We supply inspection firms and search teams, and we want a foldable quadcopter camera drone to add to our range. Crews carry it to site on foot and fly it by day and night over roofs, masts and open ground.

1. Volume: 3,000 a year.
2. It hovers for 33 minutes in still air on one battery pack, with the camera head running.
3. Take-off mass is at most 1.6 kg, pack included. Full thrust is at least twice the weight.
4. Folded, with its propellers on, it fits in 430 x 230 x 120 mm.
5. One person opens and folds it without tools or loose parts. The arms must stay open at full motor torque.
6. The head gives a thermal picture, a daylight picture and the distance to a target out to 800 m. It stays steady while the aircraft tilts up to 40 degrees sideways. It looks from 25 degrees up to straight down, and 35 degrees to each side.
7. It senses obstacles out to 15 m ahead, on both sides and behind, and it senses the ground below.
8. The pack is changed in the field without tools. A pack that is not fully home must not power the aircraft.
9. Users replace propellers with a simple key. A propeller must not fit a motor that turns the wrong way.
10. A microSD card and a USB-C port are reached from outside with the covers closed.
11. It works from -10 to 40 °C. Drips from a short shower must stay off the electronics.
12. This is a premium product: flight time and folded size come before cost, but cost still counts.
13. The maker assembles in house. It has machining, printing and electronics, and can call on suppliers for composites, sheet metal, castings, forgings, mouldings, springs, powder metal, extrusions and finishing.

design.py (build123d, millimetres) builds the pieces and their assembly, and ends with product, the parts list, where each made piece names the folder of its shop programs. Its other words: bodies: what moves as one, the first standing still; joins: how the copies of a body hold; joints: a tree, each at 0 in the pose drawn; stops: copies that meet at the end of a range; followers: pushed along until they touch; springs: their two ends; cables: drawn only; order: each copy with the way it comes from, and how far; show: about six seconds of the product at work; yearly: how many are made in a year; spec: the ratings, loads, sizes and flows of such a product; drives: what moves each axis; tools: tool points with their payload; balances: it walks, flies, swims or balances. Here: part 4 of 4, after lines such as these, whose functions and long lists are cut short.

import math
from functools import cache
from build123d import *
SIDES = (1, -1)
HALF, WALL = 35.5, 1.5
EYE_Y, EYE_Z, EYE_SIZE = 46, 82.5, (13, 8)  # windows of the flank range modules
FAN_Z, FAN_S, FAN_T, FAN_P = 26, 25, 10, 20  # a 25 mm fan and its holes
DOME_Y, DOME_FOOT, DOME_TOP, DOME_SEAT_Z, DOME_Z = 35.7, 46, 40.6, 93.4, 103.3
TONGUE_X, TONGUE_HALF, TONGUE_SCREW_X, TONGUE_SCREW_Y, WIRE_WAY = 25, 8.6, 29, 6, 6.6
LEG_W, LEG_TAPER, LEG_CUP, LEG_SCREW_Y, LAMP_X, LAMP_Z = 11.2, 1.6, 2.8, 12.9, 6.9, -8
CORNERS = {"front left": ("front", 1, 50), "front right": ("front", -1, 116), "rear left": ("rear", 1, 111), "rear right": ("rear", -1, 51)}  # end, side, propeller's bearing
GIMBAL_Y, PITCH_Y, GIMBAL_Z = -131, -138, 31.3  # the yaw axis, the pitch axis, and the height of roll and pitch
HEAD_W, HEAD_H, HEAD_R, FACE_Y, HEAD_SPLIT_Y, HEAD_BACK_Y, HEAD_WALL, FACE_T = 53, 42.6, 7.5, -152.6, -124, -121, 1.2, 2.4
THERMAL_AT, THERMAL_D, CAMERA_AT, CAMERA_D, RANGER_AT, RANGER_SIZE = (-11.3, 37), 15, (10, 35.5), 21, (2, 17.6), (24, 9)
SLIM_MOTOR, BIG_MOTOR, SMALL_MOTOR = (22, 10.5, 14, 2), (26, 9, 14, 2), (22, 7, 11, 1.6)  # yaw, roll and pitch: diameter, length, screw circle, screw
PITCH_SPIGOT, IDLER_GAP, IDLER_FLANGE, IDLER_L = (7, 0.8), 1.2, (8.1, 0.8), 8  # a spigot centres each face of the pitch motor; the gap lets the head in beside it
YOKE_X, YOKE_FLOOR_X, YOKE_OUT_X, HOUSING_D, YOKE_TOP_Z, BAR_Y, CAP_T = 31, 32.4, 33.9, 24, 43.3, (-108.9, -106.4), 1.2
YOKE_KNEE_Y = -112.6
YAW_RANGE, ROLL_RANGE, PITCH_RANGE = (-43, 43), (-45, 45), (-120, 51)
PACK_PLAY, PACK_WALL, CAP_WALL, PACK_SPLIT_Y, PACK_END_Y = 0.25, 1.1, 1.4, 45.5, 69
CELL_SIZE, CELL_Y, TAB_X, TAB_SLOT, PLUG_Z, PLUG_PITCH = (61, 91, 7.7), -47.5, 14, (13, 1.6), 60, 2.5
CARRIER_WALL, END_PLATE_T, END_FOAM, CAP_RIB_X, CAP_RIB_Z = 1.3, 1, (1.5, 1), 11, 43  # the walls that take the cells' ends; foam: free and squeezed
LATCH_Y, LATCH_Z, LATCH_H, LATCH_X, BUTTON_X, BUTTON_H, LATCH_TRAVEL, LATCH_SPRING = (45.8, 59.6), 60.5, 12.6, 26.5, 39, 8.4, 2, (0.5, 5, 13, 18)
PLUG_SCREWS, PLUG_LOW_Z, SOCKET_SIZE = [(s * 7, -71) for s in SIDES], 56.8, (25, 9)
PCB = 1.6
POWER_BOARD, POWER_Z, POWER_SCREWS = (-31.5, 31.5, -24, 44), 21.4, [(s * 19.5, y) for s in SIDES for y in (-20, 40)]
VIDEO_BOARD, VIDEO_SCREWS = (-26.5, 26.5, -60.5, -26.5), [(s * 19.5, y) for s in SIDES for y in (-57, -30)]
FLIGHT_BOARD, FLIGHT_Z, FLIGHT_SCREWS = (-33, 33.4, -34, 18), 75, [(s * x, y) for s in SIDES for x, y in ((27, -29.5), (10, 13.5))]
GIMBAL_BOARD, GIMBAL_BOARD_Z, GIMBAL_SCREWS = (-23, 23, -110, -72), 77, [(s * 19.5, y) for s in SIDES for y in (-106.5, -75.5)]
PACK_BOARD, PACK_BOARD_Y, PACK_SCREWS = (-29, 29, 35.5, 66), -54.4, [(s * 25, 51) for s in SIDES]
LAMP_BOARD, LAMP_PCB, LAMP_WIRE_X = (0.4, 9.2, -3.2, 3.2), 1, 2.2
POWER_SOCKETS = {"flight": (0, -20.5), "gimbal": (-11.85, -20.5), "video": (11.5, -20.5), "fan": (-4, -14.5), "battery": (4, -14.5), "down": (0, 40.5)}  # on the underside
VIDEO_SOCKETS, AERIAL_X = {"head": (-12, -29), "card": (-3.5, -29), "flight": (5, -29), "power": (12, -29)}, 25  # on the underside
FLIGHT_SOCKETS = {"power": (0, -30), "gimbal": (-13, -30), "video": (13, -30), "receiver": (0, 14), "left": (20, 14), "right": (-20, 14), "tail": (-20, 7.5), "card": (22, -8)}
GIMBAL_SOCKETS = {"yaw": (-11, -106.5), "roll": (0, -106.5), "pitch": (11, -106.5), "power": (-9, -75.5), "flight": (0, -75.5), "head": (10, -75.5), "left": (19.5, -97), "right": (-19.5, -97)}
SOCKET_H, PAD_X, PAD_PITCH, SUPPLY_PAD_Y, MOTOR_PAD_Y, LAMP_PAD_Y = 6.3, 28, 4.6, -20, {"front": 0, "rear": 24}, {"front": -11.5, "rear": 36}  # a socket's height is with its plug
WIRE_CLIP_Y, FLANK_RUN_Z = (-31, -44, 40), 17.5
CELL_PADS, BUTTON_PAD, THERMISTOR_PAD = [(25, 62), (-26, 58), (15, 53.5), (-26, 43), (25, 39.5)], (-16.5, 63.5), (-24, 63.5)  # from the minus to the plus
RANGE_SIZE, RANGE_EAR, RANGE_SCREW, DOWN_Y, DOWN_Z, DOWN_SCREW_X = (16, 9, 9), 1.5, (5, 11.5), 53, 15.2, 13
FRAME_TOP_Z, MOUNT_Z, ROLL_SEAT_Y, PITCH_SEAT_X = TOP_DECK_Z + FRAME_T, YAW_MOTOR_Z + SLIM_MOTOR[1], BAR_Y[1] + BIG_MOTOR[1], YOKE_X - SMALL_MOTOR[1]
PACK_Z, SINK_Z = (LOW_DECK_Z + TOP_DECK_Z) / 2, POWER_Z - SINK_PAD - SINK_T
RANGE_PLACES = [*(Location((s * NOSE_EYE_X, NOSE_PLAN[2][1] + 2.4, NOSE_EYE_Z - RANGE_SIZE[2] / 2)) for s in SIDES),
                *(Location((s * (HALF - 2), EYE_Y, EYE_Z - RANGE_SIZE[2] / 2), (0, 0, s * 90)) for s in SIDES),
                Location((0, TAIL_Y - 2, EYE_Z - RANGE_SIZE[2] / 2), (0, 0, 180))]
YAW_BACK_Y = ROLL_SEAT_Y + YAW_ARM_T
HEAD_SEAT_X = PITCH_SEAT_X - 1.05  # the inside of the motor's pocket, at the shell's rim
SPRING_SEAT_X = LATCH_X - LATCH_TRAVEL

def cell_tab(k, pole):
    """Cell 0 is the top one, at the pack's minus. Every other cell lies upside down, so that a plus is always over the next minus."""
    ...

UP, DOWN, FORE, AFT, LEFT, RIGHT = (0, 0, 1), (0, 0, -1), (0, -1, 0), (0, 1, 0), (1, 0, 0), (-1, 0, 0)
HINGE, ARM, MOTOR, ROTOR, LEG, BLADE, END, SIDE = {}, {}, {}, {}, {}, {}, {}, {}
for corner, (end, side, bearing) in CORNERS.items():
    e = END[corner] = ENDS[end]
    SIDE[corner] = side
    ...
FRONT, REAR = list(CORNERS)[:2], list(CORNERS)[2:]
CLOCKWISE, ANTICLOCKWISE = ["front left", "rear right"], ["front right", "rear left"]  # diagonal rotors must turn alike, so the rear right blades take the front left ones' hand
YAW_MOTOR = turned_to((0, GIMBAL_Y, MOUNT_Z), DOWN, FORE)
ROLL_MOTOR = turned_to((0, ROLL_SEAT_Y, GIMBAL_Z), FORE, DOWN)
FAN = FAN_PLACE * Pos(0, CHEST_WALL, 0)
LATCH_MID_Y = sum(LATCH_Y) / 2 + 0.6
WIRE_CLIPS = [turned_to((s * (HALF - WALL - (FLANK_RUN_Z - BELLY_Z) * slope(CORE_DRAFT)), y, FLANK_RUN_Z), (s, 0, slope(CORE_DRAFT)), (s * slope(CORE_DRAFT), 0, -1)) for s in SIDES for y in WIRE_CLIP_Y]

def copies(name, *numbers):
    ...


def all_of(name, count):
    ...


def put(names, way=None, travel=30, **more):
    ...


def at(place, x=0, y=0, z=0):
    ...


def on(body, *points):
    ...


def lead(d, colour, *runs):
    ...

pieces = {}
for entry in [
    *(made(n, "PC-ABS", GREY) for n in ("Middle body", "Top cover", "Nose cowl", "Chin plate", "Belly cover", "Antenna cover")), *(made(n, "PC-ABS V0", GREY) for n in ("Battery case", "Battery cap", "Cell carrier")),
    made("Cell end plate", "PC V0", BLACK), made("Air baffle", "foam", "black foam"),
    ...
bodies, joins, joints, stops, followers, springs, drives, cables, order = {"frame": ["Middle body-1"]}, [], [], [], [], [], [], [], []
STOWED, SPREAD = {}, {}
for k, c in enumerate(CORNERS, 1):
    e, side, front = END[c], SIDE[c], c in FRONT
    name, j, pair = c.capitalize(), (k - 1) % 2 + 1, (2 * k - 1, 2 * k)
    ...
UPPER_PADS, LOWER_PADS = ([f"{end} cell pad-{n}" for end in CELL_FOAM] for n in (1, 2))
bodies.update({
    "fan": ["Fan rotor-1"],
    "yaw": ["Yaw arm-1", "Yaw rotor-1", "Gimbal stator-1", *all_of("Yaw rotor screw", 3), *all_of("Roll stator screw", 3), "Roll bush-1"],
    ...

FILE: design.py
# The knurled inserts are melted in, the thermal pads only cling until the screws squeeze them, and the cell pads slide in on wet silicone that then bonds them
joins += [*([i, "Middle body-1", "press"] for i in all_of("Lid insert", 4) + all_of("Hinge insert", 4)), *([f, "Middle body-1", "snap"] for f in ("Port flap-1", "Card flap-1")), *([p, "Belly cover-1", "glue"] for p in all_of("Belly pad", 4)),
          *([f"{n} thermal pad-1", "Heat plate-1", "glue"] for n in ("Power", "Video")), *([d, p, "snap"] for d in all_of("Damper", 4) for p in ("Inner frame-1", "Gimbal plate-1")),
          *([f"{n} pitch cap-1", "Yoke-1", "glue"] for n in ("Left", "Right")), *([f"{n} window-1", "Head shell-1", "glue"] for n in ("Thermal", "Camera", "Rangefinder")),
          ["Idler bearing outer ring-1", "Yoke-1", "glue"], ["Idler pin-1", "Head shell-1", "glue"], ["Stop pin-1", "Yoke-1", "press"],
          ["Plate bush-1", "Gimbal plate-1", "glue"], ["Roll bush-1", "Yaw arm-1", "glue"], ["Roll bush-2", "Yoke-1", "glue"],
          ["Air baffle-1", "Middle body-1", "glue"], ["Barometer foam-1", "Flight board-1", "glue"], *([s, "Flight board-1", "solder"] for s in ("Card socket-1", "USB socket-1")), *([g, "Flight board-1", "snap"] for g in all_of("Board grommet", 4)),
          ["Cell thermistor-1", "Cell-4", "glue"], ["End cell pad-1", "Cell end plate-1", "glue"], ["End cell pad-1", "Cell-2", "glue"], *([b, "Battery case-1", "glue"] for b in all_of("Pack bumper", 2)),
          ["Battery cap-1", "Battery case-1", "weld"], ["Battery socket-1", "Battery board-1", "solder"], ["Cell carrier-1", "Cell-2", "glue"], *([c, "Middle body-1", "glue"] for c in all_of("Wire clip", len(WIRE_CLIPS))),
          *([f"Cell-{n}", f"Cell-{n + 1}", "glue"] for n in (1, 2, 3)), *([p, on_what, "glue"] for pads, cell in ((UPPER_PADS, "Cell-4"), (LOWER_PADS, "Cell-1")) for p in pads for on_what in (cell, "Battery case-1"))]
HEAD_CENTRE = [0, PITCH_Y, GIMBAL_Z]
joints += [{"name": "yaw", "type": "hinge", "on": "frame", "moves": "yaw", "at": at(YAW_MOTOR), "axis": UP, "range": YAW_RANGE},
           {"name": "roll", "type": "hinge", "on": "yaw", "moves": "roll", "at": at(ROLL_MOTOR), "axis": AFT, "range": ROLL_RANGE},
           {"name": "pitch", "type": "hinge", "on": "roll", "moves": "head", "at": HEAD_CENTRE, "axis": RIGHT, "range": PITCH_RANGE},
           {"name": "fan", "type": "hinge", "on": "frame", "moves": "fan", "at": at(FAN), "axis": list(FAN.y_axis.direction)},
           {"name": "battery", "type": "slide", "on": "frame", "moves": "battery", "at": [0, 0, PACK_Z], "axis": AFT, "range": [0, 135], "comes_out": True,
            "after": {"left latch": LATCH_TRAVEL, "right latch": LATCH_TRAVEL}, "holds_by": ["Battery latch-1", "Middle body-1"]}]
stops.append({"joint": "battery", "at": 0, "between": ["Battery case-1", "Middle body-1"]})
for n, (s, name) in enumerate(zip(SIDES, ("left latch", "right latch")), 1):
    joints.append({"name": name, "type": "slide", "on": "battery", "moves": name, "at": [s * HALF, LATCH_MID_Y, LATCH_Z], "axis": [-s, 0, 0], "range": [0, LATCH_TRAVEL]})
    stops += [{"joint": name, "at": a, "between": [f"Battery latch-{n}", "Battery cap-1"]} for a in (0, LATCH_TRAVEL)]
    springs.append({"copy": f"Latch spring-{n}", "from": ["battery", [s * SPRING_SEAT_X, LATCH_MID_Y, LATCH_Z]], "to": [name, [s * (SPRING_SEAT_X + LATCH_SPRING[2]), LATCH_MID_Y, LATCH_Z]]})
drives += [{"joint": "yaw", "by": ["Yaw stator-1", "Yaw rotor-1"], "rated": 0.035, "peak": 0.06, "speed": 180, "brake": False},
           {"joint": "roll", "by": ["Gimbal stator-1", "Gimbal rotor-1"], "rated": 0.035, "peak": 0.06, "speed": 180, "brake": False},
           {"joint": "pitch", "by": ["Pitch stator-1", "Pitch rotor-1"], "rated": 0.018, "peak": 0.03, "speed": 180, "brake": False},
           {"joint": "fan", "by": ["Fan frame-1", "Fan rotor-1"], "rated": 0.0002, "peak": 0.0004, "speed": 60000, "brake": False}]

order += [
    {"group": "sensors", "steps": [put("Head lid-1"), put(["Thermal core-1", "Camera-1", "Rangefinder-1"], FORE), put(all_of("Sensor screw", 6), AFT)]},
    {"group": "head", "steps": [put("Head shell-1"), put(["Thermal window-1", "Camera window-1", "Rangefinder window-1"], FORE), put(["Pitch stator-1", "Pitch rotor-1"], LEFT),
                                put(all_of("Pitch rotor screw", 3), path=[[-8, 0, 0], [0, 40, 0]]), put("@sensors", AFT, 40), put(all_of("Head screw", 4), AFT)]},
    {"group": "yoke", "steps": [put("Yoke-1"), put("Roll bush-2", FORE, 15)]},
    {"group": "mount", "steps": [put("Gimbal plate-1"), put("Plate bush-1", UP)]},
    {"group": "gimbal", "steps": [put("Yaw arm-1"), put("Roll bush-1", AFT), put(["Yaw stator-1", "Yaw rotor-1"], UP), put(all_of("Yaw rotor screw", 3), DOWN, 60), put(["Gimbal stator-1", "Gimbal rotor-1"], FORE, 50),
                                  put(all_of("Roll stator screw", 3), AFT), put("@yoke", FORE, 50), put(all_of("Roll rotor screw", 3), FORE, 50), put("@head", path=[[-1, 0, 0], [0, -50, 0]]),
                                  put(all_of("Pitch stator screw", 3), LEFT), put(["Idler bearing outer ring-1", "Idler bearing inner ring-1"], RIGHT), put(["Idler pin-1", "Stop pin-1"], RIGHT),
                                  put("@mount", UP), put(all_of("Yaw stator screw", 3), UP), put("Left pitch cap-1", LEFT), put("Right pitch cap-1", RIGHT)]},
    {"group": "guard", "steps": [put("Battery board-1"), put("Battery socket-1", FORE)]},
    # The tabs are welded in the open carrier. Their five leads then stand up through the board and are soldered on its front, so the cells go into the case wired and tested.
    {"group": "cells", "steps": [put("Cell-1"), *(put(n, UP) for n in [*copies("Cell", 2, 3, 4), UPPER_PADS, "Cell thermistor-1"]), put(LOWER_PADS, DOWN), put("Cell carrier-1", FORE), put("@guard", FORE),
                                 put(all_of("Battery board screw", 2), FORE), put("End cell pad-1", AFT), put("Cell end plate-1", AFT)]},
    {"group": "flight", "steps": [put("Flight board-1"), put("Card socket-1", DOWN), put("USB socket-1", UP), put([*all_of("Board grommet", 4), "Barometer foam-1"], UP)]},
    {"group": "pack end", "steps": [put("Battery cap-1"), put("Power button-1", AFT), put("Button nut-1", FORE),
                                    *(step for n in (1, 2) for step in ({"group": f"latch {n}", "steps": [put(f"Battery latch-{n}"), put(f"Latch spring-{n}", (2 * n - 3, 0, 0))]}, put(f"@latch {n}", FORE)))]},
    {"group": "pack", "steps": [put("Battery case-1"), put("@cells", AFT, 120), put("@pack end", AFT), put(all_of("Pack bumper", 2), FORE)]},
    {"group": "lid", "steps": [put("Top cover-1"), put("Satellite receiver-1", UP), put("Antenna cover-1", UP), put(all_of("Antenna cover screw", 4), DOWN)]},
    {"group": "belly", "steps": [put("Belly cover-1"), put("Downward module-1", UP), put(all_of("Downward module screw", 2), UP), put(all_of("Belly pad", 4), DOWN)]},
    {"group": "cooler", "steps": [put("Heat plate-1"), put(["Power thermal pad-1", "Video thermal pad-1"], UP)]},
    put("Middle body-1"), put(all_of("Lid insert", 4), UP), put(all_of("Hinge insert", 4), DOWN),
    put(["Fan frame-1", "Fan rotor-1"], FAN.z_axis.direction, 80), put(all_of("Fan screw", 2), -FAN.y_axis.direction),
    put(all_of("Fan nut", 2), path=[list(FAN.y_axis.direction * 3), [0, 0, -20]]), put("Air baffle-1", UP, 60), put("Battery plug-1", path=[[0, -8.2, 0], [0, 0, 45]]),
    put("Rear spar-1", DOWN), *(put(f"@{c} hinge", (SIDE[c], 0, 0)) for c in CORNERS), put(all_of("Rear hinge screw", 4), DOWN),
    put("Inner frame-1", UP), put(all_of("Frame screw", 6), UP), put(all_of("Front hinge screw", 4), UP, 40),
    put(["Power board-1", "Video module-1"], DOWN), put("@cooler", DOWN), put(all_of("Heat plate screw", 8), DOWN),  # all their sockets and pads are then open from below
    put(all_of("Wire clip", len(WIRE_CLIPS)), DOWN), put(all_of("Damper", 4), UP), put("@gimbal", path=[[0, 0, 3.5], [0, -80, 0]]),
    put("Gimbal board-1", UP), put("@flight", UP), put(all_of("Grommet washer", 4), UP), put(all_of("Gimbal board screw", 4) + all_of("Flight board screw", 4), UP),
    put(all_of("Range module", 5), UP), put(all_of("Nose module screw", 4) + all_of("Range module screw", 6), UP),
    put("Chin plate-1", path=[[0, 0, -0.5], [0, -70, 0]]), put("Nose cowl-1", UP, 40), put(all_of("Chin screw", 4), DOWN, 70), put("@lid", UP), put(all_of("Lid screw", 4), UP), put("@belly", DOWN), put(all_of("Belly screw", 4), DOWN), put("Port flap-1", RIGHT), put("Card flap-1", LEFT),
    *(put(f"@{c} propeller", UP) for c in CORNERS), put(all_of("Hub screw", 8), UP),
    put("@pack", AFT, 140)]

# Rails: the pack gives 15.4 V (50 A peak, 11 A hovering) through its fuses, the transistors in its plus, the blade connector and two 2.5 mm2 wires to the power board. Its minus is never cut.
# The cells are strapped with flat copper tabs, given by their thickness. The pack tapers and its socket is off centre, so it goes in one way only.
# The power board makes 12 V 3 A for gimbal and video module, 9 V for the gate drivers alone, 5 V 1 A for flight board, sensors, fan and lamps, and 3.3 V for its own controllers.
# Rotor motors: a bridge each on the power board, three 0.5 mm2 wires, 12 A peak; no brake or encoder. Fan: a switched pair. Lamps: a switched pair each, limited to 47 mA on the power board.
# Gimbal motors with their angle sensors: a bridge each on the gimbal board, 0.8 A, one lead each. Head sensors: 3.3 V from the gimbal board, video to the video module, which records on the card.
# The gimbal's leads are bundles of up to six AWG 32 wires, 1.3 across. They are threaded on the bench with their crimped contacts, 1.4 wide, which then click into the keyed housings.
# Range modules: the nose pair on the gimbal board, flanks and tail on the flight board, the downward one on the power board. Receiver: flight board.
# Stop: the power button makes the pack's transistors open, which cuts every drive. They close only while the short blade finds the pack home.
FLIGHT_TOP, GIMBAL_TOP, VIDEO_Y, BUNDLE = FLIGHT_Z + PCB, GIMBAL_BOARD_Z + PCB, (VIDEO_BOARD[2] + VIDEO_BOARD[3]) / 2, 1.3


def socket(sockets, name, face, way, up=1):
    """A lead leaves its plug and bends over toward way; up is -1 under a board."""
    x, y = sockets[name]
    return [(x + run * way[0], y + run * way[1], face + up * (SOCKET_H + rise)) for run, rise in ((0, 0), (0.7, 1.7), (3.2, 2.6))]


def below(sockets, name, way):
    return socket(sockets, name, POWER_Z, way, -1)


def to_hinge(c, out, g):
    """From under the power board along the flank to a bracket's wire way; out and g set a wire beside and above its neighbours."""
    z = FLANK_RUN_Z + g
    if c in FRONT:
        run = [(31.6 - out, -24, z), (31.4 - out, -46, z), (28 - out, -55.5, z + 1.5), (27.9 - out, -64 + g / 2, z + 6.5), (27.9 - out, -68.3 - g, 33), (27.6 - out, -68.5 - g, 45),
               (24.5 - out, -73.5 - g, 52), (19.4 - g, -78.4 + out, 58), (19.6 - g, -79.3 + out, 63.4 + g / 2)]
    else:
        run = [(31.2 - out, WIRE_CLIP_Y[2], z), (29.4 - out, 43.9 - out / 2, z - 1), (23.8, 45.3 - out / 2, z - 1.5), (19.6 - out, 48.2, z + 1.2), (19.2 - out, 51.4, 20 + g), (21.4 - out, 54 - out / 2, 20.2 + g)]
    return [(SIDE[c] * x, y, z) for x, y, z in run]


def through_arm(c, out, g):
    """Past the hinge pin on the side that the arm folds to, and along the channel."""
    e, lane, level = END[c], 3.45 + out, g - 8.1
    hand, in_tongue = SIDE[c] * e["turn"], g + min(e["top"] - 8.45, e["tongue"] - 2.3)
    return on("frame", *((SIDE[c] * x, e["y"] + e["turn"] * (lane - back), in_tongue) for x, back in ((TONGUE_X, 2.85), (HALF, 2.2)))) + on(
        f"{c} arm", *(at(ARM[c], x, hand * (lane - back), level) for x, back in ((0.5, 0), (8, 1.8), (18, 3.45), (e["length"] / 2, 3.45), (e["length"] - 32, 3.45))))


for c, (end, side, _) in CORNERS.items():
    away, arm = -1 if c in FRONT else 1, f"{c} arm"
    for k in (-1, 0, 1):
        y, g = MOTOR_PAD_Y[end] - away * k * PAD_PITCH, 1.35 * k
        cables.append(lead(1.3, "black", on("frame", (side * PAD_X, y, POWER_Z), (side * (PAD_X + 0.6), y + away * 1.3, FLANK_RUN_Z + 1 + g), (side * (PAD_X + 2), y + away * 5, FLANK_RUN_Z + g), *to_hinge(c, 0, g)), through_arm(c, 0, g),
                           on(arm, at(MOTOR[c], -21, 1.4 * k, 1 + g / 3), at(MOTOR[c], -15, 1.4 * k, 2.5), at(MOTOR[c], -11.3, 1.4 * k, 3.7))))
    y = LAMP_PAD_Y[end]
    cables.append(lead(1.1, "black", on("frame", (side * PAD_X, y, POWER_Z), (side * (PAD_X - 0.2), y + away * 1.3, FLANK_RUN_Z + 0.5), *to_hinge(c, 1.3, -0.7)), through_arm(c, 1.3, -0.7),
                       on(arm, *(at(LEG[c], x, 1, z) for x, z in ((-18, 2.7), (-11.5, 0.7), (-4, -0.2), (1.4, -3), (LAMP_WIRE_X, LAMP_Z + LAMP_PCB))))))
    if c in FRONT:
        cables.append(lead(1.1, "grey", on("frame", (side * AERIAL_X, VIDEO_Y, POWER_Z - 1.3), (side * (AERIAL_X + 0.4), VIDEO_Y - 3, POWER_Z - 2), *to_hinge(c, 1.3, 0.7)[2:]), through_arm(c, 1.3, 0.7),
                           on(arm, *(at(LEG[c], x, -0.6, z) for x, z in ((-18, 3.2), (-11.5, 0.7), (-5, -0.3), (-2.8, -3.5), (-3.3, -8))))))


def up_front(side, k):
    """Lane k on one side: forward beside the fins, and up beside the fan through the baffle's notch."""
    x, g = side * (14.4 + 1.2 * (k % 2)), 1.2 * (k // 2)
    return [(x, -36, 12.4 + g), (x, -56, 13 + g), (x, -64.5 + g, 18 + g), (x - side * 0.7, -68.6 + g, 30), (x - side * 0.7, -68.8 + g, 45)]


def to_deck(side, k, x):
    """On past the battery plug, and out through the inner frame's window at x."""
    lane = up_front(side, k)
    return [*lane, (lane[-1][0], -74.5, 52.5), ((lane[-1][0] + x) / 2, -79, 60), (x, -80, 69), (x, -78.8, 74.2), (x, -75, 75.7)]


def to_roll(k):
    """Lead k of four: down the yaw motor's hollow shaft and along the yaw arm's groove."""
    lane, x, y = (k - 1.5) * 1.35, 0.7 * (1 if k > 1 else -1), GIMBAL_Y + 0.7 * (1 if k in (0, 3) else -1)
    return on("frame", (lane, -116, 88), (lane, y + 4.5, 88), (x, y + 0.4, 84.8), (x, y, 79)) + on(
        "yaw", (x, y, 73.5), ((x + lane) / 2, y + 1.2, 70.2), (lane, GIMBAL_Y + 5.5, 69.3), (lane, -116, 66.3), (lane, -108.8, 63), (lane, -102, 54.9))


def to_pitch(k):
    """Through the roll motor's shaft, along the front of the yoke, to which it is tacked, and under the left pitch cap."""
    z, back, g = GIMBAL_Z, YAW_BACK_Y, (k - 2) * 1.35
    x, up = 0.6 * g, 0.7 if k == 2 else -0.6
    return to_roll(k) + on("yaw", (g, back - 0.6, 46.5), (g, back + 1.2, 41.5), (g, back + 1.4, z + 4.6), (x, back - 0.2, z + up + 0.6), (x, back - 5, z + up)) + on(
        "roll", (x, BAR_Y[1] + 1, z + up), (x, BAR_Y[0] + 0.3, z + up + 0.5), (2.6 - g / 2, BAR_Y[0] - 0.75, z + 3.6 + g / 2), (9, BAR_Y[0] - 0.7, z + 8 + g), (25, BAR_Y[0] - 0.7, z + 8 + g),
        (YOKE_X - 1.4, YOKE_KNEE_Y - 1.2, z + 6.4 + g), (YOKE_X + 0.9, YOKE_KNEE_Y - 5, z + 5.5 + g), (YOKE_OUT_X - 0.75, YOKE_KNEE_Y - 10, z + 5.4 + g), (YOKE_OUT_X - 0.75, PITCH_Y + 5, z + 1.6 + g),
        (YOKE_FLOOR_X, PITCH_Y + 1.4, z + 0.7 + g))


def into_head(k, *run):
    z = GIMBAL_Z + (k - 1.5) * 1.35
    return to_pitch(k) + on("roll", (YOKE_X - 2, PITCH_Y, z)) + on("head", (PITCH_SEAT_X, PITCH_Y, z), (HEAD_SEAT_X - 2, PITCH_Y + 0.8, z), *run)


def range_lead(k):
    return [at(RANGE_PLACES[k], 0, RANGE_SIZE[1] + y, z) for y, z in ((6, 6.2), (3, 5.2), (0, 5))]


def behind_board(x):
    return [(x, -70.5, 76), (x, -68.2, 80), (x, -69, 85)]


def over_cells(pad, x):
    """From the battery board through the carrier's notch onto the top cell."""
    z = PACK_Z + 2 * CELL_SIZE[2] + 0.55
    return [(pad[0], PACK_BOARD_Y, pad[1]), ((pad[0] + x) / 2, PACK_BOARD_Y + 2.2, pad[1] + 0.6), (x, CELL_Y - 2.2, z - 0.4), (x, CELL_Y + 2, z)]


for k in range(3):  # the cells in series; each joint has a tap to the board
    (x, _, high), (_, _, low), pad = cell_tab(k, 1), cell_tab(k + 1, -1), CELL_PADS[k + 1]
    middle, y = (high + low) / 2, CELL_Y - CARRIER_WALL
    cables += [lead(1, "grey", on("battery", cell_tab(k, 1), (x, y - 0.8, high - 0.6), (x, y - 1.2, middle), (x, y - 0.8, low + 0.6), cell_tab(k + 1, -1))),
               lead(1, ("blue", "yellow", "white")[k], on("battery", (x, y - 1.2, middle), (x + 0.7 * (pad[0] - x), y - 1.8, pad[1]), (pad[0], PACK_BOARD_Y, pad[1])))]
for colour, (x, _, z), pad in (("black", cell_tab(0, -1), CELL_PADS[0]), ("red", cell_tab(3, 1), CELL_PADS[4])):
    cables.append(lead(1, colour, on("battery", (x, CELL_Y, z), (x + 0.6, CELL_Y - CARRIER_WALL - 0.8, z), (pad[0] - 3, CELL_Y - CARRIER_WALL - 2, pad[1]), (pad[0], PACK_BOARD_Y, pad[1]))))

cables += [
    *(lead(3, colour, on("frame", *((s * x, y, z) for x, y, z in ((7.5, -71.5, PLUG_LOW_Z), (11, -72.5, 52), (19, -73.2, 50), (23.8, -68.8, 44.5), (24, -68.4, 34), (24.3, -65, 22.5), (24.9, -54, 15), (25.6, -34, 13.4),
                                                                 (27.4, -23, 15.6), (PAD_X, SUPPLY_PAD_Y, POWER_Z)))))
      for s, colour in zip(SIDES, ("black", "red"))),
    lead(1, "blue", on("frame", *below(POWER_SOCKETS, "battery", LEFT), (15.6, -20, 11.6), *up_front(1, 1), (8, -69, 50), (2, -70, PLUG_LOW_Z))),
    lead(1, "red", on("frame", *below(POWER_SOCKETS, "fan", RIGHT), (-15.6, -20, 11.6), *up_front(-1, 1)[:3], (-14.4, -69, 24), at(FAN, -12.5, FAN_T - 2, 3))),
    lead(1, "white", on("frame", *below(POWER_SOCKETS, "flight", FORE), (10, -30, 11.4), *to_deck(1, 0, 0), (0, -62, 76), (0, -44, 83.5), *socket(FLIGHT_SOCKETS, "power", FLIGHT_TOP, FORE)[::-1])),
    lead(1, "red", on("frame", *below(POWER_SOCKETS, "gimbal", FORE), *to_deck(-1, 0, -10.8), *behind_board(-10.8), *socket(GIMBAL_SOCKETS, "power", GIMBAL_TOP, AFT)[::-1])),
    lead(1, "red", on("frame", *below(POWER_SOCKETS, "video", FORE), *below(VIDEO_SOCKETS, "power", AFT)[::-1])),
    lead(1, "white", on("frame", *below(POWER_SOCKETS, "down", AFT)[:2], (0, 43.5, 13.6), (0, 45, 19), (0, 47, 22), (0, 49.2, 21.6), (0, 49.5, DOWN_Z + 4))),
    lead(1, "blue", on("frame", *socket(FLIGHT_SOCKETS, "gimbal", FLIGHT_TOP, FORE), (-8, -50, 86), *socket(GIMBAL_SOCKETS, "flight", GIMBAL_TOP, AFT)[::-1])),
    lead(1, "blue", on("frame", *socket(FLIGHT_SOCKETS, "video", FLIGHT_TOP, FORE), (12, -44, 83), (11, -62, 76), *to_deck(1, 2, 10.8)[::-1], (14, -30.4, 12), *below(VIDEO_SOCKETS, "flight", LEFT)[::-1])),
    lead(1.2, "grey", on("frame", *socket(FLIGHT_SOCKETS, "card", FLIGHT_TOP, FORE), (19, -36, 85), (6, -52, 79), (3.4, -62, 76), *to_deck(1, 3, 3.4)[::-1], (15, -31.6, 11.2), (8, -31.4, 11.2), *below(VIDEO_SOCKETS, "card", LEFT)[::-1])),
    lead(1, "white", on("frame", *socket(FLIGHT_SOCKETS, "receiver", FLIGHT_TOP, AFT), (0, 25, 85.6), (0, DOME_Y - 7.4, 87), (0, DOME_Y - 6.8, DOME_SEAT_Z - 4))),
    *(lead(1, "white", on("frame", *socket(FLIGHT_SOCKETS, name, FLIGHT_TOP, AFT), (s * 15, 30, 85), (s * 14.5, EYE_Y - 4, 84.6), *range_lead(k))) for name, s, k in (("left", 1, 2), ("right", -1, 3))),
    lead(1, "white", on("frame", *socket(FLIGHT_SOCKETS, "tail", FLIGHT_TOP, LEFT), (-9, 16, 85.5), (-4, 36, 84.5), *range_lead(4))),
    *(lead(1, "white", on("frame", *socket(GIMBAL_SOCKETS, name, GIMBAL_TOP, FORE), (s * 24, -109, 86.5), (s * 31.5, -117, 83), *range_lead(k))) for name, s, k in (("left", 1, 0), ("right", -1, 1))),
    lead(BUNDLE, "orange", on("frame", *socket(GIMBAL_SOCKETS, "yaw", GIMBAL_TOP, LEFT), (-4.5, -109.4, 85), (-3, -110.6, 81), (-1, -114, 80.2), (0, GIMBAL_Y + SLIM_MOTOR[0] / 2, MOUNT_Z - 1.1))),
    lead(BUNDLE, "orange", on("frame", *socket(GIMBAL_SOCKETS, "roll", GIMBAL_TOP, FORE)), to_roll(0), on("yaw", (-2.4, -99.4, 54), (-4.6, -97.4, 52.4), (-7.4, -97.8, 48), (-7.2, ROLL_SEAT_Y - 1.2, GIMBAL_Z + 10.9))),
    lead(BUNDLE, "orange", on("frame", *socket(GIMBAL_SOCKETS, "pitch", GIMBAL_TOP, FORE)), to_pitch(3), on("roll", (YOKE_X + PITCH_SPIGOT[1], PITCH_Y + 1, GIMBAL_Z + 2.8))),
    lead(BUNDLE, "black", on("frame", *socket(GIMBAL_SOCKETS, "head", GIMBAL_TOP, FORE), (5, -98, 88)), into_head(2, (19.8, -133, GIMBAL_Z + 1), (18, -130, GIMBAL_Z + 2))),
    lead(BUNDLE, "black", on("frame", *below(VIDEO_SOCKETS, "head", RIGHT)[:2], *to_deck(-1, 2, -3.4), *behind_board(-3.4), (-4.5, -76, 87.6), (-4.5, -100, 88)), into_head(1, (19.8, -133, GIMBAL_Z - 1), (18, -130, GIMBAL_Z - 2))),
    lead(0.8, "orange", on("head", (CAMERA_AT[0] - 8, -130, CAMERA_AT[1]), (0, -130, CAMERA_AT[1] + 0.7), (THERMAL_AT[0] + 8.65, -130, THERMAL_AT[1]))),
    lead(0.8, "orange", on("head", (CAMERA_AT[0], -130, CAMERA_AT[1] - 8), (CAMERA_AT[0] - 1, -130, CAMERA_AT[1] - 10.5), (CAMERA_AT[0] - 2, -130, RANGER_AT[1] + 5.25))),
    lead(1, "white", on("battery", *over_cells(BUTTON_PAD, -21.3), (-21.3, 0, 66.9), (-21, 45, 67.1), (-17, 52, 66), (-8, 50, 64.6), (-2, 52, 61.5), (0, PACK_END_Y - 10, LATCH_Z))),
    lead(0.8, "black", on("battery", *over_cells(THERMISTOR_PAD, THERMISTOR_PAD[0] - 0.4), (THERMISTOR_PAD[0] - 1, -24.5, 66.6))),
]


def spin(turns):
    return {f"{c} spin": (-360 if c in CLOCKWISE else 360) * turns for c in CORNERS}


stowed = {joint: value for c in CORNERS for joint, value in STOWED[c].items()}
product = {
    "name": "Folding camera quadcopter", "yearly": 3000, "balances": True,
    "pieces": pieces, "bodies": bodies, "joins": joins, "joints": joints, "stops": stops, "followers": followers, "springs": springs, "drives": drives, "order": order,
    "tools": [{"on": "Head shell-1", "at": [0, FACE_Y, GIMBAL_Z], "payload_kg": 0}],  # the head's own sensors are the whole payload
    "cables": cables,
    "show": [{"move": {**spin(2), "yaw": 35, "roll": -35, "pitch": -30, "fan": 720}, "seconds": 1, "steady": True},
             {"move": {**spin(4), "yaw": -35, "roll": 35, "pitch": -90, "fan": 1440}, "seconds": 1.2, "steady": True},
             {"move": {**spin(6), "yaw": 0, "roll": 0, "pitch": 0, "fan": 2160}, "seconds": 1, "steady": True},
             {"move": {j: v + spin(6).get(j, 0) for j, v in stowed.items()}, "seconds": 0.6},
             {"move": {**SPREAD["rear left"], **SPREAD["rear right"]}, "seconds": 1}, {"move": {**SPREAD["front left"], **SPREAD["front right"]}, "seconds": 1.2}],
    "spec": {"grams": 1450, "volts": 15.4, "watts": 170, "run_hours": 0.55,
             "loads": [{"on": f"Motor base-{k}", "newtons": 9, "way": UP, "at": at(MOTOR[c])} for k, c in enumerate(CORNERS, 1)]},  # full thrust, at 8000 rpm
}
